**Background**

People with a lower-leg amputation who walk outdoors every day need a foot that gives at heel contact, rolls over smoothly and returns energy at push-off. A small orthopaedic maker wants a passive carbon fibre prosthetic foot, size 28, with a foot-shaped cosmetic cover. The first product is a right foot. The load-bearing part should also serve a later left foot.

**Goals**

- Carry a wearer of 100 kg, with 1,200 N at the peak of a step.
- Yield at the ankle by at least 4° backward in a step on the heel, and at least 8° forward under the forefoot proof load.
- Follow a side slope of 5°.
- Need no power, lubrication or adjustment between six-monthly inspections.
- Let a prosthetist take the cover off and put it back with hand tools.

**Constraints**

- Yearly volume: 2,000.
- Works cost: below €400 with the cover.
- Strength: ISO 10328, level P5. Proof load is 2,240 N and ultimate load 4,480 N, on heel and forefoot; the cyclic test applies a load range of 1,280 N for two million cycles.
- Upper interface: a standard adult male pyramid, four-sided, 16 mm across flats at the top, 10 mm high, faces undercut 15°, on a 25 mm radius dome. The leg's receiver grips it with set screws.
- Pyramid axis: 85 to 105 mm ahead of the back of the covered foot.
- Build height: at most 200 mm from the floor to the top of the pyramid, with the cover on and no shoe.
- Cover: 280 mm long for its shoe size, and at most 105 mm wide.
- Mass: at most 750 g without the cover and 1,000 g with it.
- Environment: rain, sweat and wet shoes.

---

## What one step asks of the foot

I measure x from the toe of the load-bearing core and z from the floor. The forefoot touches down near x = 46 and the heel near x = 232. The pyramid axis is at x = 168, and the ankle spring's upright is centred near x = 167.

- Forefoot step: 1,200 N × 0.121 m = 145 N·m at the ankle.
- Heel step: 1,200 N × 0.065 m = 78 N·m.
- Forefoot proof load: 2,240 N × 0.121 m = 271 N·m.

The forefoot sizes the ankle. Apart from the squeeze of two heel pads, all motion comes from bending, so there are no pivots to lubricate, and no motor, cable or hose.

## An ankle that bends without one thick blade

| Option | Result |
|---|---|
| Solid bend, 20.8 mm thick | About 100 times as stiff as the same thickness split into leaves (20.8³ against 8 × 1.9³ + 3.2³). It hardly moves. |
| One blade as stiff as eight 1.9 mm leaves | It is 3.8 mm thick. At 34 mm width a step gives 6 × 145,000 / (34.2 × 3.8²) = 1,760 MPa, above the laminate's 1,700 MPa. |
| Eight 1.9 mm leaves and a short front leaf | 145,000 × 0.95 / 156 = about 880 MPa in a step, with the short leaf left out and the moment shared evenly. Chosen. |

The leaves form one laminate with solid ends, parted by eight 0.3 mm slits. These ends stop the leaves from sliding freely, which stiffens the pack and also loads the leaves lengthwise. Nine loose leaves would each need trimming, drilling and aligning, which works against the cost aim.

A slit that ended in the bend would try to peel the plies apart. Release films 0.013 mm thick therefore carry all eight slits to 5 mm past the rear bolts, and all but the front one, which is open at its top, up to the lower head bolt. The bolts squeeze these ends shut.

## Moving the seat forward

The spring turns through 74° on an outer radius of 56 mm. Its flat tail starts only about 2 mm ahead of the rear bolt axis, so the bolts alone would have almost no lever against toe load.

A drop-shaped fulcrum fills the wedge under the bend. It stands on the keel from about 31 mm ahead of the bolts, measured along the seat. A forefoot step then pulls at least 1,200 × 0.119 / 0.031 = 4.6 kN on the two bolts together, and more if the fulcrum bears behind its front edge.

Two dowels place the fulcrum on the keel. The bolts place the spring, and a 0.2 mm epoxy bed takes up the mismatch, so nothing is located twice.

## Two plates, because heel and toe differ

One plate as thick as the keel's 9 mm rear would be over three times as stiff at the heel as a 6 mm plate of the same lay-up. I use two plates:

- The keel carries toe load back to the spring.
- The full-length sole plate lies under the keel in the forefoot and parts from it near x = 137. Its heel bends alone, and two pads stop it against the nut plate.

At the forefoot bolts the keel is about 4.4 mm thick. If it carried the whole moment, 1,200 × 33 / 155 = about 260 MPa, against 1,250 MPa. Where the heel leaves the keel, 1,200 × 95 / 415 = about 275 MPa, against the sole's 850 MPa.

Slots 2 mm wide split both ends of the sole plate, the keel's front and the lower spring, so the two sides can bend by different amounts. The core is symmetric and serves either foot.

## Holding the spring's head

A ledge on the adapter rests on the spring's top and carries body weight in bearing. Two M8 bolts, 20 mm apart, clamp the head. Toe load tips the head about the top of its flat back, 24.5 mm above the lower bolt, which must resist 145 / 0.0245 = 5.9 kN. At 25 N·m its preload is about 25 / (0.2 × 0.008) = 15.6 kN.

A 20 mm wide tongue stays square between the spring's rounded shoulders, so both bolts pass through closed holes onto one flat seat.

## Materials and processes at 2,000 a year

This volume pays for press moulds, but not for forging dies. The adapter is therefore cut from bar.

| Piece | Material | Process and what it asks |
|---|---|---|
| Sole plate, keel | Carbon-ply laminate, grade bakelite | Pressed to profile, then trimmed, slotted and drilled |
| Ankle spring | Same | Cured in one go round thin shims, which form the slits; drilled in a jig |
| Clamp plate, fulcrum | Same | Pressed to shape, then drilled |
| Spacer | Same | Cut from flat cured sheet |
| Adapter | Annealed Ti-6Al-4V, entered as titanium grade 2 | Turned, then milled from three sides |
| Nut plate | Stainless steel 316 | Milled and tapped |
| Sleeve nuts | Stainless steel 316 | Turned and tapped, flats milled |
| Heel pads | Polyurethane rubber, 80 Shore A | Die-cut from sheet |
| Shell | Polyurethane foam | Foamed round a removable last |

The bakelite grade describes a press-cured thermoset. The strengths above need continuous carbon plies in epoxy; plain bakelite moulding compound must not be used. In the same way, titanium grade 2 stands for Ti-6Al-4V, which is cut alike; the adapter must not be made of grade 2 itself.

Bolts, washers and dowels are bought in stainless steel. Titanium suits wet contact with carbon, and epoxy separates the steel nuts from it.

## A cover that grips the core

The shell has a nominal 5 mm wall, thicker toward the sole, and solid toes. The core enters toe first, and its heel snaps under a 5 mm ledge. The tread adds 6 mm below the core.

## Assembly and service

1. Bond the sleeve nuts and pads to the sole plate.
2. Bond the nut plate and dowels into the keel, then place the fulcrum.
3. Spread epoxy on the fulcrum, lower the spring and tighten the rear bolts before it sets.
4. Drop the adapter over the tongue. Add the spacer, clamp plate and upper bolts.
5. Fit the sole plate with two M6 bolts from above.
6. Push the core into the shell.

For service, the core levers out of the shell, and the same two M6 bolts release the sole plate.

## Check against the brief

| Target | Verdict |
|---|---|
| 100 kg, 1,200 N step | Not shown yet. The leaves see about 880 of 1,700 MPa if they share the moment evenly; their stress with joined ends, and the rear bolts' bending, must be worked out. If the receiver's dome takes no moment, the pyramid's neck sees 1,200 × 122 / 322 = about 450 MPa; Ti-6Al-4V yields at 860 MPa. |
| Proof, 2,240 N | To be tested: there is almost no margin on paper. The leaves reach about 1,650 of 1,700 MPa if they share the moment evenly, and the neck about 850 of 860 MPa if the dome takes no moment. |
| Ultimate, 4,480 N | **Missed on paper** on the forefoot: the leaves exceed their strength, and so does the pyramid's neck if the dome takes no moment. The heel misses too: 4,480 × 65 × 0.95 / 156 = about 1,770 MPa in the leaves. Before release, stops between shank and foot must relieve the leaves just past 8° both forward and back, clear of every normal step, and a test in a receiver must show that the dome takes at least half the neck's moment. No P5 rating without a passed test. |
| Cyclic test | To be tested: it loads the foot a little more than the step does, two million times. By the same sum the leaves' range is about 940 MPa, to be compared first with the laminate's fatigue strength. |
| Ankle 4° back, 8° forward | Estimated at 5° and 10° without the stops, which must still leave 8° forward, but not shown: evenly loaded leaves would bend 271,000 × 28 / (130,000 × 156) = 0.37 rad, or 21°, in their 28 mm straight part alone. The joined pack's angles must be calculated before release, and the leaves or slits changed if these fall short or reach the stops in a normal step; to be tested. |
| Side slope 5° | Needs about 2.2 mm between the heel halves; each tip can rise about 15 mm. Grip under load to be tested. |
| No power, lubrication or adjustment | Met by layout; the six-month interval is to be tested. |
| Cover off and on with hand tools | To be tested: the heel snaps under a ledge, and no fastener holds the cover, but the 63 mm wide core must stretch its 60 mm wide opening. If that takes too much force, the opening must grow. |
| Standard pyramid | Met in shape: 16 mm across flats, 10 mm high, 15° undercut, 25 mm dome radius. |
| Pyramid position | Met: 280 − 186 = 94 mm ahead of the back, within 85 to 105 mm. |
| Height 200 mm | Met: 172 + 6 = 178 mm. |
| Cover 280 mm long, at most 105 mm wide | Met: 280 mm and about 92 mm. |
| Mass 750 g and 1,000 g | Estimated at 600 g and 820 g; to be weighed. |
| Core for either side | Met: it is symmetric. |
| Wet use | To be tested, above all where steel washers lie on carbon. |
| Works cost €400 | Not costed; this must be done before release. Press moulds, an adapter from bar and one core for both sides serve it. |

Two further weak spots stay open. The top bolt hole leaves only 2.3 mm to the spring's end, so clamping must hold there. The sleeve nuts engage about 0.7 of a thread diameter, to stay inside the thin sole. Both must be worked out at the ultimate load, and the head made taller, or the nuts and their bolts longer in a thicker sole, if they fail. The rear bolts bend a little in every step and need watching in the fatigue test. If they broke, the wearer could fall, so before release their bending must be worked out together with their pull, and stronger bolts fitted if these fall short. The model does not yet have the stops between shank and foot, and it still has the present rear bolts. At the ultimate load the forefoot puts 4,480 × 0.121 = 542 N·m on the ankle. If the 10° estimate holds, at 8° the leaves carry about 271 × 8 / 10 = 217 N·m of it, which leaves about 325 N·m for the forward stop. Where both stops bear, and whether the keel, the adapter and their bolts can carry such loads, has still to be worked out.

design.py (build123d, millimetres) builds the pieces and their assembly, and ends with product, the parts list, where each made piece names the folder of its shop programs. Its other words: bodies: what moves as one, the first standing still; joins: how the copies of a body hold; joints: a tree, each at 0 in the pose drawn; stops: copies that meet at the end of a range; loops: pins that close a linkage; followers: pushed along until they touch; order: each copy with the way it comes from, and how far; show: about six seconds of the product at work; beside: lies by the product; flexes: a piece that bends as the hinge; limbs: a latch, tab or flap that bends as part of its piece; carries: the load of its use; yearly: how many are made in a year; spec: the ratings, loads, sizes and flows of such a product.

FILE: design.py
"""Passive carbon fibre prosthetic foot, size 28: the bolted spring core, and its cosmetic shell beside it.

x runs from the toe to the heel, y across, z up. The laminates share one origin, the floor point under the toe.
"""
import functools
import math
from itertools import accumulate

from build123d import *


YEARLY = 2000
STEP_LOAD = 1200  # N: a wearer of 100 kg at the peak of a step
LAMINATE = "bakelite"
# Fibre directions, repeated from each face to the middle: 0 is lengthwise tape, 45 a cloth on the bias
LEAF_PLIES = (0, 0, 0, 0, 0, 45, 0, 0)  # 130 GPa, 1700 MPa in bending: the bias cloth lies at a leaf's middle
KEEL_PLIES = (0, 0, 45)  # 95 GPa, 1250 MPa
SOLE_PLIES = (0, 45, 45, 0, 45)  # 65 GPa, 850 MPa: a soft heel
BLOCK_PLIES = (0, 45, 90, 45)  # what is only squeezed: spacer and fulcrum
ELASTOMER = "rubber"
SHELL_FOAM = "foam"  # self-skinning polyurethane of 0.55 g/cm3, about 60 Shore A
TITANIUM = "titanium grade 2"
NUT_STEEL = "stainless steel 316"  # like the bolts; the nuts are set in epoxy, which keeps them off the carbon
M6, M6_PITCH, M6_CLOSE, M6_CLEAR = 6, 1, 6.4, 6.6  # clearance holes to ISO 273, close and medium
M8, M8_PITCH, M8_CLOSE = 8, 1.25, 8.4
SLOT_W = 2
RELIEF_D = 4  # hole at the closed end of a plate's slot

# Keel and sole plate. Side profiles are corners (x, z, radius); plans are (x, half width).
SEAT_ANGLE = 16  # the keel's rear, on which the spring sits, falls toward the heel
FORE_ANGLE = 9  # the flat on which the forefoot washers bear
KEEL_TILT = 6  # the keel's edges are cut square to its chord, which rises so much
CREST = (183, 40.8)  # where the keel's rise meets the seat
FORE_BOLT, FORE_BOLT_Y = (79.5, 11.2), 14
KEEL_REAR_T, KEEL_LENGTH, KEEL_CORNER_R, SOLE_LENGTH = 9, 222, 12, 253
KEEL_SLOT_END, TOE_SLOT_END, HEEL_SLOT_END = 172, 100, 150
TOE_TOP, TOE_JOINT = 11.2, 9.1
JOINT_LINE = [(38, 0.9, 150), (97, 9.2, 250)]  # where the keel lies on the sole plate
PARTING = (158, 22.4)  # behind it the two plates spread
HEEL_DIP, HEEL_TOP = (229, 3.2), 5.2
SOLE_UNDER = [(-3, 7.3, -14), (46, 0, 0), (84, 1.7, 6), (125, 8.6, 12), (159, 13.6, 0), (196, 6.2, -14), (232, 0, 0), (256, 1.8, 7)]  # (x, z, slope)
FOREFOOT_PLAN = [(0, 0), (1.6, 8.8), (9.6, 17.8), (28, 27), (56, 31.6), (88, 31.5), (131, 29.1), (158, 27.2)]
KEEL_PLAN = [(183, 25), (KEEL_LENGTH - KEEL_CORNER_R, 24)]
HEEL_PLAN = [(190, 25.8), (222, 25.5), (239, 22), (249, 13), (SOLE_LENGTH, 0)]

# Ankle spring: one laminate, laid up and cured in one go. Slits part its bend into a pack of leaves; its two ends are solid.
PACK_FRONT, PACK_TOP, PACK_TOP_R, PACK_T = 155, 150, 17, 23.5  # PACK_T: its tail, on the keel
BEND_OUTER_R, BEND_INNER_R = 56, 28
LEAF_COUNT, LEAF_T, SLIT_W = 8, 1.9, 0.3  # even leaves round the inside of the bend, each with a slit before it
SLIT_TOP, SLIT_END_ANGLE = 116, 61  # the slits are open from under the upper clamp so far round the bend
SHORT_LEAF_T, SHORT_LEAF_TOP, SPACER_BOTTOM = 3.2, 109, 113  # a short leaf backs them from the front; it thickens toward the tail
SHORT_SLITS = 2  # so many slits at the front are open only up to that leaf's top
SPRING_SLOT_TOP = 91  # a slot runs up its middle, from the tail to just under the clamp plate
PACK_WIDTHS = [(160, 15.3), (130, 16.2), (110, 17.3), (90, 18.7), (60, 21), (36, 23.2), (20, 24.5)]  # (z, half width)
# Only the pack's shoulders are rounded. Its middle rises square, as a tongue in a pocket of the adapter,
# so that both bolts pass through closed holes and clamp on one flat seat
TONGUE_W, TONGUE_R, TONGUE_EDGE_R, TONGUE_PLAY = 20, 6, 2, 0.4
REAR_BOLT_ALONG, REAR_BOLT_Y = 44, 11.5  # along the seat from the pack's outer corner
UPPER_BOLT_Z = (143.5, 123.5)
# Every slit runs on, closed, until the bolts squeeze its ends: up to the lower bolt in the head, and just past the bolts, under
# their washers, in the tail. There the leaves are parted only by a release film, which stays in and is too thin to draw
FILM_T, HEAD_FILM_TOP, TAIL_FILM_PAST_BOLTS = 0.013, UPPER_BOLT_Z[1], 5

# Clamp plate: its sides run from its own outline, at the front of its flared tail, out to the pack's
PLATE_T, PLATE_TIP_T, PLATE_FLARE = 4.5, 2.8, 1.3
PLATE_TOP, PLATE_BOTTOM, PLATE_BEARS_TO = 154, 97.5, 120
TIP_LAND = 1  # what is left of its thickness where the bevel under the dome runs out
PLATE_WIDTHS = [(160, 6), (148, 11.2), (138, 13.8), (120, 16), (90, 16.4)]  # (z, half width)
PLATE_DRAW = 1.5  # the least room behind its top, along the bolts

# Fulcrum: one drop-shaped block of laminate, with the twill as its outer ply. It carries the spring's seat forward over the keel's crest.
# It lies dry on the keel, where two dowels place it and take its shear. The spring is placed by its bolts alone,
# and is bedded on the block in epoxy paste, which takes up what the two are off
BLOCK_BED, BLOCK_TAIL_X = 0.2, 186
BLOCK_FOOT_X = 165  # where its nose lifts off the keel
BLOCK_NOSE = [(6, 95), (15, 50), (8, 90)]  # (radius, degrees) of the arcs that run from there up round the nose and into the bend
BLOCK_PLAN = [(156, 16.8), (160, 18.8), (166, 20.6), (176, 22.4), (190, 24)]  # (x, half width), until it runs into the pack's sides
DOWEL_D, DOWEL_L, DOWEL_X, DOWEL_Y, DOWEL_IN_KEEL = 6, 10, 172, 12, 4

# Adapter, about its axis at the top of the pyramid. The adult four-sided pyramid and its R25 dome fit a standard receiver.
ADAPTER_X, ADAPTER_TOP = 168, 172
PYRAMID_AF, PYRAMID_ANGLE, PYRAMID_H, PYRAMID_ROOT_R = 16, 15, 10, 3
PYRAMID_CORNER_D, PYRAMID_NECK_D, PYRAMID_NECK_R, PYRAMID_CHAMFER = 19, 16, 1.5, 0.6
DOME_R, SHOULDER_D = 25, 22
ADAPTER_D, ADAPTER_AF, ADAPTER_H, ADAPTER_EDGE, ADAPTER_CORNER = 38, 32, 56, 0.5, 3
COVE_R = 16  # under the ledge; it stands clear of the pack's shoulders
CENTRE_D, CENTRE_DEPTH = 3, 1.5  # the spot in the pyramid's top

# Nuts and pads
NUT_FLANGE_D, NUT_FLANGE_AF, NUT_FLANGE_T, NUT_SLEEVE_D, NUT_H = 15, 12, 1.5, 9, 4.2  # it lies wholly in the sole plate, and ends clear of the keel
NUT_SEAT, NUT_POCKET_L, NUT_POCKET_R = 7.6, 16, 3  # the flange's pocket, from the keel's top down
NUT_PLATE_W, NUT_PLATE_T, NUT_PLATE_R, SPIGOT_D, SPIGOT_H = 37, 6, 4, 11, 2.5
# The nut plate is also the heel's stop: behind the bolts it tapers, so that both pads land flat on it and inside its edges
NUT_PLATE_AHEAD, NUT_PLATE_BEHIND, STOP_FROM, STOP_ANGLE = 8, 26, 4, 9
GLUE_PLAY, FLOOR_PLAY, LEAD_IN = 0.1, 0.5, 0.4  # round what is set in epoxy, and under its end
PAD_L, PAD_W, PAD_T, PAD_R, PAD_X, PAD_Y = 27, 16, 4, 1.5, 203, 9.5
WASHER_D, WASHER_T, WIDE_WASHER_D, WIDE_WASHER_T = 16, 1.6, 20, 1

# Shell, about the floor point under its toes. It is faired through lines that rise from the sole to the collar:
# sole (x, y), widest (x, y), four points (x, y, z), and the place on the collar, counted in COLLAR's points.
SHELL_H, BELLY_Z = 70, 13
SHELL_LINES = [
    ((273, 1), (280, 1), (280, 1, 19), (279, 2, 28), (274, 2, 42), (270, 2, 57), 5),  # heel
    ((268, -18), (274, -23), (274, -23, 19), (272, -21, 28), (268, -18, 42), (264, -15, 57), 5.6),
    ((245, -29), (249, -35), (249, -35, 19), (248, -34, 28), (246, -31, 42), (245, -27, 57), 6.3),
    ((203, -29), (203, -37), (203, -37, 19), (205, -37, 28), (207, -36, 42), (211, -35, 57), 7.1),
    ((151, -30), (152, -38), (152, -39, 19), (154, -39, 27), (161, -37, 42), (172, -33, 57), 7.95),  # arch
    ((100, -35), (100, -42), (100, -42, 18), (104, -42, 24), (122, -37, 40), (145, -27, 57), 8.7),
    ((60, -35), (56, -42), (57, -41, 18), (66, -39, 23), (95, -32, 37), (130, -21, 54), 9.2),
    ((35, -26), (24, -35), (26, -34, 19), (44, -32, 24), (80, -26, 35), (121, -17, 52), 9.45),
    ((27, -20), (6, -28), (7, -27, 22), (33, -26, 25), (74, -21, 34), (116, -14, 51), 9.65),
    ((24, -14), (1, -18), (4, -18, 22), (30, -18, 25), (71, -15, 34), (114, -11, 51), 9.8),  # big toe
    ((19, 1), (0, 1), (3, 2, 21), (30, -1, 23), (71, -4, 32), (113, -5, 50), 9.98),
    ((23, 14), (5, 17), (9, 16, 21), (34, 13, 24), (73, 8, 30), (114, 2, 47), 0.17),
    ((32, 26), (15, 31), (19, 31, 20), (41, 28, 23), (78, 22, 29), (118, 10, 45), 0.37),
    ((48, 35), (35, 42), (39, 41, 18), (55, 39, 21), (86, 33, 27), (124, 19, 42), 0.63),  # little toe
    ((68, 40), (61, 48), (63, 47, 17), (74, 45, 20), (99, 39, 25), (132, 26, 41), 0.95),
    ((102, 41), (100, 49), (101, 48, 17), (106, 45, 21), (122, 39, 28), (146, 31, 46), 1.4),
    ((148, 38), (147, 46), (148, 45, 18), (151, 43, 25), (160, 39, 37), (173, 35, 54), 2.1),  # the outer side
    ((198, 34), (197, 42), (198, 42, 19), (200, 42, 27), (205, 41, 41), (211, 41, 56), 2.9),
    ((241, 30), (243, 37), (243, 37, 19), (243, 37, 28), (243, 36, 42), (242, 35, 57), 3.7),
    ((265, 19), (270, 24), (270, 24, 19), (269, 24, 28), (266, 23, 42), (262, 21, 57), 4.4),
]
BIG_TOE = 9  # its line; the other four toes follow
BILGE_OUT, BILGE_Z = 0.7, 4.5  # a line rounds out from the sole: so much of the way to the widest, at this height
LINE_STEPS, SKIN_RINGS = [0, 1.3, 2.4, 3.4, 5.6, 8.9, 12.2, 14.6], 28  # the spacing of a line's points, with the bilge as its second
GROOVE = [(1.5, 0), (5, 0), (4, 2.4), (0, 2.4), (0, 0.3), (0, 0), (0, 0)]  # (in, down) between two toes, at a line's points
GROOVE_SHARE = [0.58, 0.5, 0.5, 0.5]  # where it lies between their crests
NAILS = [(8.5, -20, 12, 12), (5.5, 0.5, 7, 8), (10.5, 14, 7, 7), (19.5, 28.5, 7, 6), (42, 40.5, 6, 5)]  # x, y, length, width
NAIL_FOLD, NAIL_SUNK = 1, (0.5, 0, -0.8)  # the groove round a nail: its width, and its floor back and down from the skin
COLLAR = [(140, -4), (149, 12), (179, 34), (217, 43), (250, 29), (267, 2), (253, -20), (215, -34), (176, -32), (152, -18)]
OPENING = [(148, -2), (158, 10), (182, 26), (216, 34), (246, 23), (260, 2), (248, -15), (215, -26), (178, -25), (158, -13)]
LIP_DEPTH = 9
VENTS, VENT_D, VENT_DEPTH = [(144, -2), (263, -2)], 3.5, 0.5  # where the mould breathes, in the rim
# Its wall is thinnest over the instep and under the collar. Toward the sole it thickens until it reaches the sole plate's pocket,
# so that a laced shoe grips the core through it
SHELL_WALL, WALL_FLARE = 5, 8  # the hollow widens by so much a side from the tread up to the lip
TREAD, BED_GAP, BED_RAMP = 6, (95, 200), 30  # under ball and heel it rises to the sole plate's curve; the arch spans the gap
CORE_IN_SHELL, POCKET_PLAY = (18, 1, TREAD), 1  # the pocket that takes the sole plate
POCKET_ROOF = [(0, 20), (40, 15), (110, 15)]  # (x, z) over the toe; from its corner a ramp rises that leads the core in
HEEL_CUP_Z, LEDGE_Z, LEDGE, LEDGE_TIP = 19, 12, 5, 3  # the heel plate snaps under a ledge
SHELL_PLACE, SHELL_TURN = (3, 80.5, 0), -2.5

# Flexures: the root (x, z) about which each bends, and its range. At the end of the heel's range the pads are squeezed by 30 %.
# The ankle's range is what the spring bends on its seat: back in a step on the heel, and forward under the forefoot's proof load
# of 2240 N (ISO 10328, P5). What the keel bends ahead of the fulcrum counts only in the toes' range
ANKLE, ANKLE_RANGE = (165, 83), [-5, 10]
SHORT_LEAF_ROOT, SHORT_LEAF_RANGE = (160, 71), [-3, 7]  # the other leaves push it forward, and the clamp plate's tail back
TOE, TOE_RANGE = (68, 5.3), [0, 17]
HEEL_ROOT, HEEL_RANGE = (PARTING[0], 18), [0, 9]


def sin(angle):
    return math.sin(math.radians(angle))


def cos(angle):
    return math.cos(math.radians(angle))


def tan(angle):
    return math.tan(math.radians(angle))


def seat_z(x, above=0):
    """Height at x of the keel's seat, or of a plane that lies so far above it."""
    return CREST[1] - (x - CREST[0]) * tan(SEAT_ANGLE) + above / cos(SEAT_ANGLE)


def rise_z(x):
    """Height at x of the keel's straight rise to its crest."""
    return CREST[1] - (CREST[0] - x) * tan(RISE_ANGLE)


def fore_z(x):
    return FORE_BOLT[1] + (x - FORE_BOLT[0]) * tan(FORE_ANGLE)


BEND = 90 - SEAT_ANGLE
LEAF_PITCH = LEAF_T + SLIT_W
SPACER_BACK, PACK_BACK = PACK_FRONT + SHORT_LEAF_T + SLIT_W, PACK_FRONT + SHORT_LEAF_T + LEAF_COUNT * LEAF_PITCH
OUTER_FACE, INNER_FACE = (PACK_FRONT, 0, BEND_OUTER_R), (PACK_BACK, PACK_T, BEND_INNER_R)  # x, height over the seat, radius
BEFORE_TOE, PAST_END, PAST_HEEL = SOLE_UNDER[0][0], KEEL_LENGTH + 5, SOLE_UNDER[-1][0]
KEEL_TOP = [(BEFORE_TOE, TOE_TOP, 0), (37, fore_z(37), 180), (96, fore_z(96), 80), (*CREST, 25), (PAST_END, seat_z(PAST_END), 0)]
KEEL_UNDER = [(BEFORE_TOE, TOE_JOINT, 0), *JOINT_LINE, (*PARTING, 80), (181, seat_z(181, -KEEL_REAR_T), 15), (PAST_END, seat_z(PAST_END, -KEEL_REAR_T), 0)]
SOLE_TOP = [KEEL_UNDER[0], *JOINT_LINE, (*PARTING, 90), (*HEEL_DIP, 60), (PAST_HEEL, HEEL_TOP, 0)]
RISE_ANGLE = math.degrees(math.atan2(CREST[1] - KEEL_TOP[2][1], CREST[0] - KEEL_TOP[2][0]))
HEEL_ANGLE = math.degrees(math.atan2(PARTING[1] - HEEL_DIP[1], HEEL_DIP[0] - PARTING[0]))
DOME_RIM = PYRAMID_H + math.sqrt(DOME_R**2 - (SHOULDER_D / 2) ** 2) - math.sqrt(DOME_R**2 - (ADAPTER_D / 2) ** 2)

CHORD = Plane(Pos(Z=TOE_JOINT) * Rot(Y=-KEEL_TILT))  # the keel's plan lies in it
SEAT = Pos(PACK_FRONT, 0, seat_z(PACK_FRONT)) * Rot(Y=SEAT_ANGLE) * Pos(X=REAR_BOLT_ALONG)  # between the rear bolts
FORE = Pos(FORE_BOLT[0], 0, FORE_BOLT[1]) * Rot(Y=-FORE_ANGLE)  # between the forefoot bolts
RISE = Pos(DOWEL_X, 0, rise_z(DOWEL_X)) * Rot(Y=-RISE_ANGLE)  # between the dowels
HEEL = Pos(PAD_X, 0, PARTING[1] - (PAD_X - PARTING[0]) * tan(HEEL_ANGLE)) * Rot(Y=HEEL_ANGLE)  # between the pads
STOP_FACE = Pos(STOP_FROM, 0, -NUT_PLATE_T) * Rot(Y=-STOP_ANGLE)  # in the nut plate
UPPER_BOLTS = [Pos(PACK_FRONT - PLATE_T, 0, z) * Rot(Y=-90) for z in UPPER_BOLT_Z]
REAR_BOLTS = [SEAT * Pos(Y=y) for y in (-REAR_BOLT_Y, REAR_BOLT_Y)]
FORE_BOLTS = [FORE * Pos(Y=y) for y in (-FORE_BOLT_Y, FORE_BOLT_Y)]
DOWELS = [RISE * Pos(Y=y) for y in (-DOWEL_Y, DOWEL_Y)]
REACH = 50  # half the length of a prism that is trimmed afterwards


def profile(corners):
    """A side profile of straights and arcs."""
    with BuildLine(mode=Mode.PRIVATE) as line:
        FilletPolyline([c[:2] for c in corners], radius=[c[2] for c in corners[1:-1]])
    return line.wire()


def sole_underside():
    with BuildLine(mode=Mode.PRIVATE) as line:
        Spline([p[:2] for p in SOLE_UNDER], tangents=[(cos(p[2]), sin(p[2])) for p in SOLE_UNDER])
    return line.wire()


def section_between(upper, lower):
    with BuildSketch(mode=Mode.PRIVATE) as section:
        with BuildLine():
            add([upper, lower])
            Line(upper @ 0, lower @ 0)
            Line(upper @ 1, lower @ 1)
        make_face()
    return section.sketch


def between(upper, lower):
    """A slab across y between two side profiles."""
    with BuildPart(mode=Mode.PRIVATE) as slab:
        extrude(Plane.XZ * section_between(upper, lower), amount=REACH, both=True)
    return slab.part


def outline(widths):
    """A symmetric outline along x, through (x, half width)."""
    with BuildSketch(mode=Mode.PRIVATE) as sketch:
        with BuildLine():
            right, left = (Spline([(x, side * w) for x, w in widths]) for side in (1, -1))
            Line(left @ 0, right @ 0)
            Line(left @ 1, right @ 1)
        make_face()
    return sketch.sketch


def front_view(widths):
    """A prism along x through (z, half width)."""
    with BuildPart(mode=Mode.PRIVATE) as prism:
        extrude(Rot(Y=-90) * outline(widths), amount=PAST_END, dir=(1, 0, 0))
    return prism.part


def keel_plan():
    with BuildSketch(mode=Mode.PRIVATE) as plan:
        with BuildLine():
            side = Spline(FOREFOOT_PLAN + KEEL_PLAN, tangents=[(0, 1), (1, 0)], tangent_scalars=[1, 1])
            FilletPolyline(side @ 1, (KEEL_LENGTH, (side @ 1).Y), (KEEL_LENGTH, 0), radius=KEEL_CORNER_R - 0.5)
            mirror(about=Plane.XZ)
        make_face()
    return plan.sketch


def sole_plan(play=0):
    points = [(-play + x * (SOLE_LENGTH + 2 * play) / SOLE_LENGTH, w + play if w else 0) for x, w in FOREFOOT_PLAN + HEEL_PLAN]
    with BuildSketch(mode=Mode.PRIVATE) as plan:
        with BuildLine():
            Spline(points, tangents=[(0, 1), (0, -1)], tangent_scalars=[1, 1])
            mirror(about=Plane.XZ)
        make_face()
    return plan.sketch


def slot(open_at, closed_at):
    """A slot up the middle of a plate, which ends in a relief hole."""
    with BuildSketch(mode=Mode.PRIVATE) as cut:
        with Locations(((open_at + closed_at) / 2, 0)):
            Rectangle(abs(closed_at - open_at), SLOT_W)
        with Locations((closed_at, 0)):
            Circle(RELIEF_D / 2)
    return cut.sketch


def make_keel():
    with BuildPart() as keel:
        add(between(profile(KEEL_TOP), profile(KEEL_UNDER)))
        extrude(CHORD * keel_plan(), amount=REACH, both=True, mode=Mode.INTERSECT)
        extrude(CHORD * slot(BEFORE_TOE, KEEL_SLOT_END), amount=REACH, both=True, mode=Mode.SUBTRACT)
        with Locations(*FORE_BOLTS):
            Hole(M6_CLEAR / 2, REACH)
        with Locations(*(at * Pos(Z=-KEEL_REAR_T) * Rot(X=180) for at in REAR_BOLTS)):
            CounterBoreHole(M8_CLOSE / 2, (SPIGOT_D + GLUE_PLAY) / 2, SPIGOT_H + FLOOR_PLAY, REACH)
        with Locations(*DOWELS):
            Hole((DOWEL_D + GLUE_PLAY) / 2, DOWEL_IN_KEEL)
    return keel.part


def make_sole_plate():
    with BuildPart() as sole:
        add(between(profile(SOLE_TOP), sole_underside()))
        extrude(sole_plan(), amount=REACH, both=True, mode=Mode.INTERSECT)
        extrude(slot(BEFORE_TOE, TOE_SLOT_END), amount=REACH, both=True, mode=Mode.SUBTRACT)
        extrude(slot(PAST_HEEL, HEEL_SLOT_END), amount=REACH, both=True, mode=Mode.SUBTRACT)
        with Locations(*FORE_BOLTS):
            Hole((NUT_SLEEVE_D + GLUE_PLAY) / 2, REACH)
        with BuildSketch(Plane(FORE).offset(-NUT_SEAT)):  # pockets that keep the nuts from turning
            with Locations((0, -FORE_BOLT_Y), (0, FORE_BOLT_Y)):
                RectangleRounded(NUT_POCKET_L, NUT_FLANGE_AF + 2 * GLUE_PLAY, NUT_POCKET_R)
        extrude(amount=-NUT_H, mode=Mode.SUBTRACT)
    return sole.part


def bend_centre(x, above, r):
    """The centre of the bend of a face that comes down at x and runs out so far above the seat."""
    return x + r, seat_z(x, above) + r * tan(BEND / 2)


def spring_face(x, above, r, top=PACK_TOP, end=PAST_END):
    """Such a face, seen from the side."""
    return profile([(x, top, 0), (x, seat_z(x, above), r), (end, seat_z(end, above), 0)])


def slit_x(k):
    """Where the middle of slit k rises, counted from the front."""
    return SPACER_BACK - SLIT_W / 2 + k * LEAF_PITCH


def slit_line(k):
    """The middle of that slit, seen from the side."""
    x, z = bend_centre(*INNER_FACE)
    with BuildLine(mode=Mode.PRIVATE) as line:
        Line((slit_x(k), SHORT_LEAF_TOP if k < SHORT_SLITS else SLIT_TOP), (slit_x(k), z))
        CenterArc((x, z), x - slit_x(k), 180, SLIT_END_ANGLE)
    return line.wire()


def slits():
    with BuildSketch(mode=Mode.PRIVATE) as sketch:
        for k in range(LEAF_COUNT):
            SlotArc(slit_line(k), SLIT_W)
    return sketch.sketch


def spacer_seat():
    """The step above the short leaf, seen from the side."""
    with BuildSketch(mode=Mode.PRIVATE) as step:
        with Locations((SPACER_BACK, SHORT_LEAF_TOP)):
            Rectangle(2 * SHORT_LEAF_T, REACH, align=(Align.MAX, Align.MIN))
    return step.sketch


def tongue(play=0):
    """The pack's tongue, or with play its pocket in the adapter."""
    with BuildPart(mode=Mode.PRIVATE) as block:
        with BuildSketch(Plane.YZ.offset(PACK_BACK)):
            with Locations((0, PACK_TOP)):
                RectangleRounded(TONGUE_W + play, REACH, TONGUE_R, align=(Align.CENTER, Align.MAX))
        extrude(amount=PACK_FRONT - PACK_BACK)
        fillet(block.edges().group_by(Axis.X)[-1], TONGUE_EDGE_R)
    return block.part


def shoulders():
    """What is rounded off the spring's head on both sides of the tongue."""
    with BuildPart(mode=Mode.PRIVATE) as waste:
        with BuildSketch(Plane.XZ):
            with Locations((PACK_BACK - PACK_TOP_R, PACK_TOP - PACK_TOP_R)):
                Rectangle(REACH, REACH, align=Align.MIN)
                Circle(PACK_TOP_R, mode=Mode.SUBTRACT)
        extrude(amount=REACH, both=True)
        add(tongue(), mode=Mode.SUBTRACT)
    return waste.part


@functools.cache
def spring_body():
    """The spring's outside: its tapered sides, the keel's rear end and the shoulders."""
    with BuildPart(mode=Mode.PRIVATE) as body:
        add(between(spring_face(*INNER_FACE), spring_face(*OUTER_FACE)))
        add(front_view(PACK_WIDTHS), mode=Mode.INTERSECT)
        with BuildSketch(CHORD.offset(-REACH)):
            RectangleRounded(2 * KEEL_LENGTH, 2 * KEEL_PLAN[-1][1], KEEL_CORNER_R - 0.5)
        extrude(amount=PACK_TOP + REACH, mode=Mode.INTERSECT)
        add(shoulders(), mode=Mode.SUBTRACT)
    return body.part


def spring_slot():
    """The slot up the spring's middle, with a round end."""
    with BuildPart(mode=Mode.PRIVATE) as cut:
        with BuildSketch(Plane.YZ):
            with Locations((0, SPRING_SLOT_TOP / 2)):
                SlotOverall(SPRING_SLOT_TOP, SLOT_W, rotation=90)
        extrude(amount=PAST_END)
    return cut.part


def make_ankle_spring():
    with BuildPart() as spring:
        add(spring_body())
        with BuildSketch(Plane.XZ):
            add([spacer_seat(), slits()])
        extrude(amount=REACH, both=True, mode=Mode.SUBTRACT)
        add(spring_slot(), mode=Mode.SUBTRACT)
        with Locations(*UPPER_BOLTS, *REAR_BOLTS):
            Hole(M8_CLOSE / 2, PLATE_T + PACK_T)
    return spring.part


def make_spacer():
    with BuildPart() as spacer:
        with BuildSketch(Plane.XZ):
            with Locations((PACK_FRONT, SPACER_BOTTOM)):
                Rectangle(SPACER_BACK - PACK_FRONT, PACK_TOP - SPACER_BOTTOM, align=Align.MIN)
        extrude(amount=REACH, both=True)
        add(front_view(PACK_WIDTHS), mode=Mode.INTERSECT)
        with Locations(*UPPER_BOLTS):
            Hole(M8_CLOSE / 2, REACH)
    return spacer.part


def plate_back():
    """The clamp plate's back, from the bevel under the dome down to the flared tail."""
    front = PACK_FRONT - PLATE_T
    with BuildLine(mode=Mode.PRIVATE) as line:
        Polyline((front + TIP_LAND, PLATE_TOP), (PACK_FRONT, PACK_TOP), (PACK_FRONT, PLATE_BEARS_TO))
        TangentArc((PACK_FRONT, PLATE_BEARS_TO), (front - PLATE_FLARE + PLATE_TIP_T, PLATE_BOTTOM), tangent=(0, -1))
    return line.wire()


def plate_section():
    front = PACK_FRONT - PLATE_T
    with BuildSketch(mode=Mode.PRIVATE) as section:
        with BuildLine():
            add(plate_back())
            Polyline((front + TIP_LAND, PLATE_TOP), (front, PLATE_TOP), (front, SPACER_BOTTOM))
            tail = TangentArc((front, SPACER_BOTTOM), (front - PLATE_FLARE, PLATE_BOTTOM), tangent=(0, -1))
            Line(tail @ 1, tail @ 1 + (PLATE_TIP_T, 0))
        make_face()
    return section.sketch


def plate_blank():
    """The clamp plate as it leaves its mould."""
    behind = [row for row in PACK_WIDTHS if row[0] >= PLATE_WIDTHS[-1][0]]
    sides = [Pos(X=x) * Rot(Y=-90) * outline(widths) for x, widths in ((PACK_FRONT - PLATE_T - PLATE_FLARE - 0.1, PLATE_WIDTHS), (PACK_FRONT + 0.1, behind))]
    with BuildPart() as plate:
        extrude(Plane.XZ * plate_section(), amount=REACH, both=True)
        loft(sides, ruled=True, mode=Mode.INTERSECT)
    return plate.part


def make_clamp_plate():
    with BuildPart() as plate:
        add(plate_blank())
        with Locations(*UPPER_BOLTS):
            Hole(M8_CLOSE / 2, REACH)
    return plate.part


def block_nose():
    """The fulcrum's nose, seen from the side, from where it leaves the keel."""
    at, heading = Vector(BLOCK_FOOT_X, rise_z(BLOCK_FOOT_X)), Vector(-cos(RISE_ANGLE), -sin(RISE_ANGLE))
    with BuildLine(mode=Mode.PRIVATE) as line:
        for r, angle in BLOCK_NOSE:
            arc = JernArc(at, heading, r, -angle)
            at, heading = arc @ 1, arc % 1
    return line.wire()


def block_section():
    """The nose, and the wedge between the keel's crest and the bend."""
    nose = block_nose()
    with BuildSketch(mode=Mode.PRIVATE) as section:
        with BuildLine():
            add(nose)
            Polyline(nose @ 1, (BLOCK_TAIL_X, (nose @ 1).Y), (BLOCK_TAIL_X, (nose @ 0).Y), nose @ 0)
        make_face()
        add(section_between(profile(KEEL_TOP), profile(KEEL_UNDER)), mode=Mode.SUBTRACT)
        with Locations(bend_centre(*OUTER_FACE)):
            Circle(BEND_OUTER_R + BLOCK_BED, mode=Mode.SUBTRACT)
    return section.sketch


def block_blank():
    """The fulcrum as it leaves its mould."""
    with BuildPart() as block:
        extrude(Plane.XZ * block_section(), amount=REACH, both=True)
        extrude(outline(BLOCK_PLAN), amount=SHORT_LEAF_TOP, dir=(0, 0, 1), mode=Mode.INTERSECT)
        add(front_view(PACK_WIDTHS), mode=Mode.INTERSECT)
    return block.part


def make_fulcrum():
    with BuildPart() as block:
        add(block_blank())
        with Locations(*(at * Rot(X=180) for at in DOWELS)):
            Hole((DOWEL_D + GLUE_PLAY) / 2, DOWEL_L - DOWEL_IN_KEEL + FLOOR_PLAY)
    return block.part


def pyramid_face():
    """One face of the pyramid with its root, as (distance from the axis, z)."""
    return profile([(PYRAMID_AF / 2 + tan(PYRAMID_ANGLE), 1, 0), (PYRAMID_AF / 2 - PYRAMID_H * tan(PYRAMID_ANGLE), -PYRAMID_H, PYRAMID_ROOT_R), (ADAPTER_D, -PYRAMID_H, 0)])


def adapter_neck():
    """The turned corners of the pyramid, down to the shoulder, as (radius, z)."""
    return profile([(PYRAMID_CORNER_D / 2, -PYRAMID_CHAMFER, 0), (PYRAMID_NECK_D / 2, -PYRAMID_H, PYRAMID_NECK_R), (SHOULDER_D / 2, -PYRAMID_H, 0)])


def adapter_seat():
    """The adapter's ledge and seat for the spring pack, as (x, z); the ledge's nose is bevelled over the clamp plate."""
    back, ledge, nose = PACK_BACK - ADAPTER_X, PACK_TOP - ADAPTER_TOP, PACK_FRONT + TIP_LAND / 2 + PLATE_DRAW - ADAPTER_X
    lift = -DOME_RIM - ledge - TIP_LAND
    return [(-ADAPTER_D / 2 - 1, ledge + lift, 0), (nose - lift, ledge + lift, 0), (nose, ledge, 0), (back, ledge, COVE_R), (back, -ADAPTER_H - 1, 0)]


def make_adapter():
    with BuildPart() as adapter:
        with BuildSketch(Plane.XZ):
            with BuildLine():
                neck = adapter_neck()
                add(neck)
                dome = RadiusArc(neck @ 1, (ADAPTER_D / 2, -DOME_RIM), DOME_R)
                Polyline(dome @ 1, (ADAPTER_D / 2, ADAPTER_EDGE - ADAPTER_H), (ADAPTER_D / 2 - ADAPTER_EDGE, -ADAPTER_H), (0, -ADAPTER_H),
                         (0, -CENTRE_DEPTH), (CENTRE_D / 2, 0), (PYRAMID_CORNER_D / 2 - PYRAMID_CHAMFER, 0), neck @ 0)
            make_face()
        revolve(axis=Axis.Z)
        with BuildSketch(Plane.XZ):
            with BuildLine():
                face = pyramid_face()
                add(face)
                Polyline(face @ 1, (ADAPTER_D, 1), face @ 0)
            make_face()
        flat = extrude(amount=ADAPTER_D, both=True, mode=Mode.PRIVATE)
        with PolarLocations(0, 4):
            add(flat, mode=Mode.SUBTRACT)
        with BuildSketch(Plane.YZ) as sides:
            with Locations((0, -ADAPTER_H)):
                Rectangle(ADAPTER_AF, 2 * ADAPTER_H, align=(Align.CENTER, Align.MIN))
            chamfer(sides.vertices().group_by(Axis.Y)[0], ADAPTER_CORNER)
        extrude(amount=ADAPTER_D, both=True, mode=Mode.INTERSECT)
        with BuildSketch(Plane.XZ):
            with BuildLine():
                seat = profile(adapter_seat())
                add(seat)
                Polyline(seat @ 1, ((seat @ 0).X, (seat @ 1).Y), seat @ 0)
            make_face()
        extrude(amount=ADAPTER_D, both=True, mode=Mode.SUBTRACT)
        add(Pos(-ADAPTER_X, 0, -ADAPTER_TOP) * tongue(TONGUE_PLAY), mode=Mode.SUBTRACT)
        with Locations(*(Pos(Z=z - ADAPTER_TOP) * Rot(Y=90) for z in UPPER_BOLT_Z)):  # tapped through
            Hole(M8 / 2, ADAPTER_D)
    return adapter.part


def make_sleeve_nut():
    """Stands on the bearing face of its flange."""
    top, r = NUT_H - NUT_FLANGE_T, NUT_SLEEVE_D / 2
    with BuildPart() as nut:
        with BuildSketch(Plane.XZ):
            Polygon((M6 / 2, -NUT_FLANGE_T), (NUT_FLANGE_D / 2, -NUT_FLANGE_T), (NUT_FLANGE_D / 2, 0), (r, 0), (r, top - LEAD_IN), (r - LEAD_IN, top), (M6 / 2, top), align=None)
        revolve(axis=Axis.Z)
        Box(2 * NUT_FLANGE_D, NUT_FLANGE_AF, 2 * NUT_H, mode=Mode.INTERSECT)
    return nut.part


def make_nut_plate():
    """Stands on the face that bears under the keel."""
    with BuildPart() as plate:
        with BuildSketch():
            with Locations((-NUT_PLATE_AHEAD, 0)):
                RectangleRounded(NUT_PLATE_AHEAD + NUT_PLATE_BEHIND, NUT_PLATE_W, NUT_PLATE_R, align=(Align.MIN, Align.CENTER))
        extrude(amount=-NUT_PLATE_T)
        split(bisect_by=Plane(STOP_FACE), keep=Keep.TOP)
        with BuildSketch():
            with GridLocations(0, 2 * REAR_BOLT_Y, 1, 2):
                Circle(SPIGOT_D / 2)
        extrude(amount=SPIGOT_H)
        chamfer(plate.edges().group_by(Axis.Z)[-1], LEAD_IN)
        with GridLocations(0, 2 * REAR_BOLT_Y, 1, 2):
            Hole(M8 / 2, REACH)
    return plate.part


def make_heel_pad():
    with BuildPart() as pad:
        with BuildSketch():
            RectangleRounded(PAD_L, PAD_W, PAD_R)
        extrude(amount=PAD_T)
    return pad.part


def make_bolt(d, length, flats, head):
    """ISO 4017 hexagon bolt."""
    corner, point = flats / 2 / cos(30) + 0.1, 0.6
    bevel = (corner - flats / 2) * tan(30)
    with BuildPart() as bolt:
        with BuildSketch(Plane.XZ):
            Polygon((0, -length), (d / 2 - point, -length), (d / 2, point - length), (d / 2, 0), (corner, 0), (corner, head - bevel), (flats / 2 - 0.1, head), (0, head), align=None)
        revolve(axis=Axis.Z)
        with BuildSketch():
            RegularPolygon(flats / 2, 6, major_radius=False)
        extrude(amount=length, both=True, mode=Mode.INTERSECT)
    return bolt.part


def make_dowel():
    """ISO 2338 parallel pin."""
    with BuildPart() as dowel:
        Cylinder(DOWEL_D / 2, DOWEL_L, align=(Align.CENTER, Align.CENTER, Align.MIN))
        chamfer(dowel.edges().filter_by(GeomType.CIRCLE), DOWEL_D / 10)
    return dowel.part


def make_washer(bore, outside, thickness):
    with BuildPart() as washer:
        with BuildSketch():
            Circle(outside / 2)
            Circle(bore / 2, mode=Mode.SUBTRACT)
        extrude(amount=thickness)
    return washer.part


def point_at(curve, parameter):
    return Vector(curve.geom_adaptor().Value(parameter))


def spacing_of(lines):
    """How far round the foot each line lies."""
    return [0, *accumulate(sum((q - p).length for p, q in zip(a, b)) for a, b in zip(lines, lines[1:] + lines[:1]))]


def shell_lines():
    collar = Edge.make_spline([(*p, SHELL_H) for p in COLLAR], periodic=True, parameters=list(range(len(COLLAR) + 1)))
    return [[Vector(sole), Vector(*widest, BELLY_Z), *map(Vector, rise), point_at(collar, place)] for sole, widest, *rise, place in SHELL_LINES]


def sunk(line, lines, k, depth):
    """A line behind toe k, pushed in by a share of the groove's depth."""
    inward = (lines[k + 1][1] - lines[k][1]).cross(Vector(0, 0, 1)).normalized()
    return [p + (inward * back - Vector(0, 0, down)) * depth for p, (back, down) in zip(line, GROOVE)]


def with_toes(lines):
    """The lines, with a groove and its two flanks between each two toes."""
    spacing = spacing_of(lines)
    rings = [Edge.make_spline(list(ring), periodic=True, parameters=spacing) for ring in zip(*lines)]
    toes = []
    for k, share in enumerate(GROOVE_SHARE, BIG_TOE):
        toes.append(lines[k])
        for along, depth in ((share - 0.22, 0.3), (share, 1), (share + 0.22, 0.3)):
            at = spacing[k] + (spacing[k + 1] - spacing[k]) * along
            toes.append(sunk([point_at(ring, at) for ring in rings], lines, k, depth))
    return lines[:BIG_TOE] + toes + lines[BIG_TOE + len(GROOVE_SHARE):]


def rings_across(lines):
    """Rings of points that cross the faired lines, from the sole to the collar."""
    curves = []
    for sole, widest, *rise in lines:
        bilge = sole + (widest - sole) * BILGE_OUT + Vector(0, 0, BILGE_Z - BILGE_OUT * BELLY_Z)
        start, end = (bilge - sole) / LINE_STEPS[1], (rise[-1] - rise[-2]) / (LINE_STEPS[-1] - LINE_STEPS[-2])
        ends = [Vector(1.1 * start.X, 1.1 * start.Y, 0.4 * start.Z), Vector(0.7 * end.X, 0.7 * end.Y, 1.15 * end.Z)]  # flatter at the sole, steeper at the collar
        curves.append(Edge.make_spline([sole, bilge, widest, *rise], ends, parameters=LINE_STEPS, scale=False))
    return [[point_at(curve, LINE_STEPS[-1] * k / SKIN_RINGS) for curve in curves] for k in range(SKIN_RINGS + 1)]


def loft_through(rings, spacing):
    return Solid.make_loft([Wire([Edge.make_spline(ring, periodic=True, parameters=spacing)]) for ring in rings])


@functools.cache
def shell_skin():
    lines = with_toes(shell_lines())
    return loft_through(rings_across(lines), spacing_of(lines))


def shell_lining():
    """A second loft, one wall inside the skin and below the grooves."""
    lines = shell_lines()
    spacing, toes = spacing_of(lines), range(BIG_TOE, BIG_TOE + len(GROOVE_SHARE) + 1)
    rings = rings_across([sunk(line, lines, k, 0.7) if k in toes else line for k, line in enumerate(lines)])
    inner = []
    for lower, ring, upper in zip(rings[:1] + rings, rings, rings[1:] + rings[-1:]):
        curve = Edge.make_spline(ring, periodic=True, parameters=spacing).geom_adaptor()
        inner.append([p + Vector(curve.DN(at, 1)).cross(b - a).normalized() * SHELL_WALL for a, p, b, at in zip(lower, ring, upper, spacing)])
    bilge = round(SKIN_RINGS * LINE_STEPS[1] / LINE_STEPS[-1])
    floor, top = ([Vector(p.X, p.Y, z) for p in ring] for ring, z in ((inner[bilge], SHELL_WALL), (inner[-1], SHELL_H)))
    *rings, spacing = (row[:BIG_TOE] + row[BIG_TOE + 2:] for row in (floor, *inner[bilge + 1:-1], top, spacing))  # rounder under the instep's ridge
    return loft_through(rings, spacing)


def shell_bed():
    """The tread under the sole plate, seen from the side, in the core's x and z."""
    (start, end), high = BED_GAP, PARTING[1]
    run = high / tan(BED_RAMP)
    with BuildSketch(mode=Mode.PRIVATE) as bed:
        add(section_between(sole_underside(), Edge.make_line((BEFORE_TOE, -TREAD), (PAST_HEEL, -TREAD))))
        Polygon((start - run, high), (start, 0), (end, 0), (end + run, high), align=None, mode=Mode.SUBTRACT)
    return bed.sketch


@functools.cache
def shell_room():
    """The hollow: the lining behind the solid toes and under the lip, the sole plate's pocket, and the opening."""
    end, lip, ledge = 2 * SOLE_LENGTH, SHELL_H - LIP_DEPTH, CORE_IN_SHELL[0] + SOLE_LENGTH - LEDGE
    toes, roof = POCKET_ROOF[1]
    with BuildPart(mode=Mode.PRIVATE) as room:
        add(shell_lining())
        with BuildSketch(Plane.XZ):
            Polygon((toes - roof / tan(BED_RAMP), 0), (end, 0), (end, lip), (toes + (lip - roof) / tan(BED_RAMP), lip), align=None)
        extrude(amount=2 * REACH, both=True, mode=Mode.INTERSECT)
        with BuildSketch(Plane.XZ):
            Polygon((0, 1), (end, 1), (end, HEEL_CUP_Z), (CORE_IN_SHELL[0] + PARTING[0], HEEL_CUP_Z), *POCKET_ROOF[::-1], align=None)
        extrude(amount=2 * REACH, both=True)
        loft([Pos(*CORE_IN_SHELL[:2], z) * sole_plan(play) for z, play in ((TREAD - 1, POCKET_PLAY), (lip + 1, POCKET_PLAY + WALL_FLARE))], mode=Mode.INTERSECT)
        with BuildSketch(Plane.XZ):
            add(Pos(CORE_IN_SHELL[0], TREAD) * shell_bed())
            with Locations((ledge, LEDGE_Z)):  # the ledge, with a ramp on top that leads the heel in
                Polygon((0, 0), (3 * LEDGE, 0), (3 * LEDGE, 3 * LEDGE + LEDGE_TIP), (0, LEDGE_TIP), align=None)
        extrude(amount=REACH, both=True, mode=Mode.SUBTRACT)
        with BuildSketch(Plane.XY.offset(SHELL_H + 1)):
            with BuildLine():
                Spline(OPENING, periodic=True)
            make_face()
        extrude(amount=-LIP_DEPTH - 2, dir=(0, 0, 1))
    return room.part


@functools.cache
def shell_outside():
    """The skin with its toenails, each set off by a groove that follows the toe."""
    with BuildPart(mode=Mode.PRIVATE) as nails:
        with BuildSketch(Plane.XY.offset(BELLY_Z + 1)):
            for x, y, length, width in NAILS:
                with Locations((x, y)):
                    r = 0.4 * min(length, width)
                    RectangleRounded(length, width, r)
                    RectangleRounded(length - 2 * NAIL_FOLD, width - 2 * NAIL_FOLD, r - NAIL_FOLD, mode=Mode.SUBTRACT)
        extrude(amount=REACH)
        add(Pos(NAIL_SUNK) * shell_skin(), mode=Mode.SUBTRACT)
    return shell_skin() - nails.part


def make_shell():
    with BuildPart() as shell:
        add(shell_outside())
        add(shell_room(), mode=Mode.SUBTRACT)
        with Locations(*((*at, SHELL_H) for at in VENTS)):
            Hole(VENT_D / 2, VENT_DEPTH)
    return shell.part

CARBON, STEEL, SKIN = "#26292b plastic", "stainless steel", "#e0a577 plastic"

if __name__ == "__main__":
    upper_bolt, rear_bolt, fore_bolt = make_bolt(M8, 35, 13, 5.3), make_bolt(M8, 40, 13, 5.3), make_bolt(M6, 10, 10, 4)
    washer, wide_washer = make_washer(M8_CLOSE, WASHER_D, WASHER_T), make_washer(M6_CLOSE, WIDE_WASHER_D, WIDE_WASHER_T)
    sleeve_nut, heel_pad, dowel = make_sleeve_nut(), make_heel_pad(), make_dowel()
    assembly = Compound(children=[
        Location() * make_sole_plate(),  # Sole plate-1
        Location() * make_keel(),  # Keel-1
        Location() * make_ankle_spring(),  # Ankle spring-1
        Location() * make_spacer(),  # Spacer-1
        Location() * make_clamp_plate(),  # Clamp plate-1
        Location() * make_fulcrum(),  # Fulcrum-1
        Pos(ADAPTER_X, 0, ADAPTER_TOP) * make_adapter(),  # Adapter-1
        SEAT * Pos(Z=-KEEL_REAR_T) * make_nut_plate(),  # Nut plate-1
        *[at * Pos(Z=-NUT_SEAT) * sleeve_nut for at in FORE_BOLTS],  # Sleeve nut
        *[at * Pos(Z=-DOWEL_IN_KEEL) * dowel for at in DOWELS],  # Dowel
        *[HEEL * Pos(Y=y) * heel_pad for y in (-PAD_Y, PAD_Y)],  # Heel pad
        *[at * Pos(Z=WASHER_T) * upper_bolt for at in UPPER_BOLTS],  # Upper bolt
        *[at * Pos(Z=PACK_T + WASHER_T) * rear_bolt for at in REAR_BOLTS],  # Rear bolt
        *[at * Pos(Z=WIDE_WASHER_T) * Rot(Z=turn) * fore_bolt for at, turn in zip(FORE_BOLTS, (0, 40))],  # Forefoot bolt
        *[at * washer for at in UPPER_BOLTS + [at * Pos(Z=PACK_T) for at in REAR_BOLTS]],  # Washer
        *[at * wide_washer for at in FORE_BOLTS],  # Wide washer
        Pos(SHELL_PLACE) * Rot(Z=SHELL_TURN) * make_shell(),  # Shell-1
    ])


def made(name, material, finish, **more):
    return {name: {"folder": name.lower().replace(" ", "_"), "material": material, "finish": finish, **more}}


def bought(name, standard):
    return {name: {"bought": standard, "material": "stainless steel 316", "finish": STEEL}}


def tapped(d, pitch, start, end):
    return {"male": False, "d": d, "pitch": pitch, "from": list(start), "to": list(end)}


def way(place, sign=1):
    """Square to the face at a place."""
    return list(Plane(place).z_dir * sign)


def flexure(name, of, root, xs, ys, z_from, turn, angles, carries=()):
    """What lies in a box bends about a root, positive upward at toe and heel and forward at the ankle."""
    return {"name": name, "of": of, "box": [[xs[0], ys[0], z_from], [xs[1], ys[1], ADAPTER_TOP]],
            "at": [root[0], 0, root[1]], "axis": [0, turn, 0], "range": angles, "with": list(carries)}


HALVES = {"inner": (-REACH, 0), "outer": (0, REACH)}
ACROSS, LEAVES, STRAIGHT_FROM = (-REACH, REACH), range(LEAF_COUNT), bend_centre(*INNER_FACE)[1]

product = {
    "name": "Carbon fibre prosthetic foot, size 28",
    "yearly": YEARLY,
    "pieces": {
        **made("Sole plate", LAMINATE, CARBON),
        **made("Keel", LAMINATE, CARBON),
        **made("Ankle spring", LAMINATE, CARBON),
        **made("Spacer", LAMINATE, CARBON),
        **made("Clamp plate", LAMINATE, CARBON),
        **made("Fulcrum", LAMINATE, CARBON),
        **made("Heel pad", ELASTOMER, "#45423f plastic"),
        **made("Adapter", TITANIUM, STEEL, threads=[tapped(M8, M8_PITCH, (ADAPTER_D / 2, 0, z - ADAPTER_TOP), (PACK_BACK - ADAPTER_X, 0, z - ADAPTER_TOP)) for z in UPPER_BOLT_Z]),
        **made("Nut plate", NUT_STEEL, STEEL, threads=[tapped(M8, M8_PITCH, (0, y, SPIGOT_H), (0, y, -NUT_PLATE_T)) for y in (-REAR_BOLT_Y, REAR_BOLT_Y)]),
        **made("Sleeve nut", NUT_STEEL, STEEL, threads=[tapped(M6, M6_PITCH, (0, 0, NUT_H - NUT_FLANGE_T), (0, 0, -NUT_FLANGE_T))]),
        **made("Shell", SHELL_FOAM, SKIN),
        # The bolts are A4-80, set with medium threadlocker: M8 to 25 N m, M6 to 6 N m
        **bought("Upper bolt", "ISO4017 M8x35"),
        **bought("Rear bolt", "ISO4017 M8x40"),
        **bought("Forefoot bolt", "ISO4017 M6x10"),
        **bought("Dowel", f"ISO2338 {DOWEL_D}x{DOWEL_L}"),
        **bought("Washer", "ISO7089 M8"),
        **bought("Wide washer", "fender washer M6 x 20 x 1"),
    },
    "bodies": {"foot": [], "shank": ["Adapter-1", "Spacer-1", "Clamp plate-1", "Upper bolt-1", "Upper bolt-2", "Washer-1", "Washer-2"]},
    # The foot has no pivots and no drives, and tilts sideways when its halves bend unequally. The ankle is all the leaves of the spring,
    # and every leaf and plate bends along its whole free length, not about one line
    "joints": [{"name": "ankle", "type": "hinge", "on": "foot", "moves": "shank", "at": [ANKLE[0], 0, ANKLE[1]], "axis": [0, -1, 0], "range": ANKLE_RANGE, "flexes": f"leaf {LEAF_COUNT + 1}"}],
    "joins": [  # the pads are glued on their lower face only; all other glue is toughened epoxy
        ["Fulcrum-1", "Ankle spring-1", "glue"],
        ["Nut plate-1", "Keel-1", "glue"],
        *[[f"{piece}-{n}", plate, "glue"] for piece, plate in (("Dowel", "Keel-1"), ("Sleeve nut", "Sole plate-1"), ("Heel pad", "Sole plate-1")) for n in (1, 2)],
    ],
    "limbs": [  # the spring's leaves, from the front
        flexure("leaf 1", "Ankle spring-1", SHORT_LEAF_ROOT, (PACK_FRONT - 1, slit_x(0)), ACROSS, SHORT_LEAF_ROOT[1], -1, SHORT_LEAF_RANGE),
        *[flexure(f"leaf {k + 2}", "Ankle spring-1", ANKLE, (slit_x(k), slit_x(k + 1)), ACROSS, STRAIGHT_FROM, -1, ANKLE_RANGE) for k in LEAVES],
        *[flexure(f"{side} heel", "Sole plate-1", HEEL_ROOT, (HEEL_ROOT[0], PAST_HEEL), ys, -1, -1, HEEL_RANGE, [f"Heel pad-{n}"]) for n, (side, ys) in enumerate(HALVES.items(), 1)],
        *[flexure(f"{side} toe", "Sole plate-1", TOE, (BEFORE_TOE, TOE[0]), ys, -1, 1, TOE_RANGE) for side, ys in HALVES.items()],
        *[flexure(f"{side} keel tip", "Keel-1", TOE, (BEFORE_TOE, TOE[0]), ys, -1, 1, TOE_RANGE) for side, ys in HALVES.items()],
    ],
    # The long leaves end in the spring's solid head, which is bolted to the adapter
    "loops": [{"between": [f"leaf {k + 2}", "shank"], "at": [slit_x(k + 0.5), 0, UPPER_BOLT_Z[1]], "axis": [1, 0, 0]} for k in LEAVES],
    # The short leaf lies between the next leaf and the clamp plate's tail; the keel's tips lie on the sole plate.
    "followers": [
        {"joint": "leaf 1", "between": ["leaf 1", "leaf 2"], "toward": -1},
        *[{"joint": f"{side} keel tip", "between": [f"{side} keel tip", f"{side} toe"], "toward": -1} for side in HALVES],
    ],
    "stops": [{"joint": f"{side} heel", "at": HEEL_RANGE[1], "between": [f"Heel pad-{n}", "Nut plate-1"]} for n, side in enumerate(HALVES, 1)],
    "beside": ["Shell-1"],
    "order": [
        {"group": "sole", "steps": [
            {"put": ["Sole plate-1"]},
            {"put": ["Sleeve nut-1", "Sleeve nut-2"], "from": way(FORE, -1), "travel": 20},
            {"put": ["Heel pad-1", "Heel pad-2"], "from": way(HEEL), "travel": 20}]},
        {"put": ["Keel-1"]},
        {"put": ["Nut plate-1"], "from": way(SEAT, -1), "travel": 20},
        {"put": ["Dowel-1", "Dowel-2"], "from": way(RISE), "travel": 20},
        {"put": ["Fulcrum-1"], "from": way(RISE), "travel": 20},
        {"put": ["Ankle spring-1"], "from": way(SEAT), "travel": 40},  # into wet paste on the block, and bolted down before that sets
        {"put": ["Washer-3", "Washer-4"], "from": way(SEAT), "travel": 20},
        {"put": ["Rear bolt-1", "Rear bolt-2"], "from": way(SEAT), "travel": 45},
        {"put": ["Adapter-1"], "from": [0, 0, 1], "travel": 50},
        {"put": ["Spacer-1"], "from": [-1, 0, 0], "travel": 20},
        {"put": ["Clamp plate-1"], "from": [-1, 0, 0], "travel": 20},
        {"put": ["Washer-1", "Washer-2"], "from": [-1, 0, 0], "travel": 20},
        {"put": ["Upper bolt-1", "Upper bolt-2"], "from": [-1, 0, 0], "travel": 50},
        {"put": ["@sole"], "from": way(FORE, -1), "travel": 60},
        {"put": ["Wide washer-1", "Wide washer-2"], "from": way(FORE), "travel": 20},
        {"put": ["Forefoot bolt-1", "Forefoot bolt-2"], "from": way(FORE), "travel": 20},
        {"put": ["Shell-1"], "from": [0, 1, 0], "travel": 60},
    ],
    "show": [
        {"move": {"inner heel": HEEL_RANGE[1], "outer heel": HEEL_RANGE[1], "ankle": ANKLE_RANGE[0]}, "seconds": 1},  # heel strike
        {"move": {"inner heel": 0, "outer heel": 0, "ankle": 0}, "seconds": 0.8},  # mid-stance
        {"move": {"ankle": ANKLE_RANGE[1], "inner toe": 10, "outer toe": 10}, "seconds": 1.2},  # rolling over the toes
        {"move": {"ankle": 0, "inner toe": 0, "outer toe": 0}, "seconds": 0.5},  # toe-off
        {"move": {"inner heel": 5, "inner toe": 10}, "seconds": 0.8},  # a side slope, one way and the other
        {"move": {"inner heel": 0, "inner toe": 0, "outer heel": 5, "outer toe": 10}, "seconds": 1},
        {"move": {"outer heel": 0, "outer toe": 0}, "seconds": 0.7},
    ],
    "carries": [{"on": ["Adapter-1"], "newtons": STEP_LOAD}],
    "spec": {"grams": 600},
}
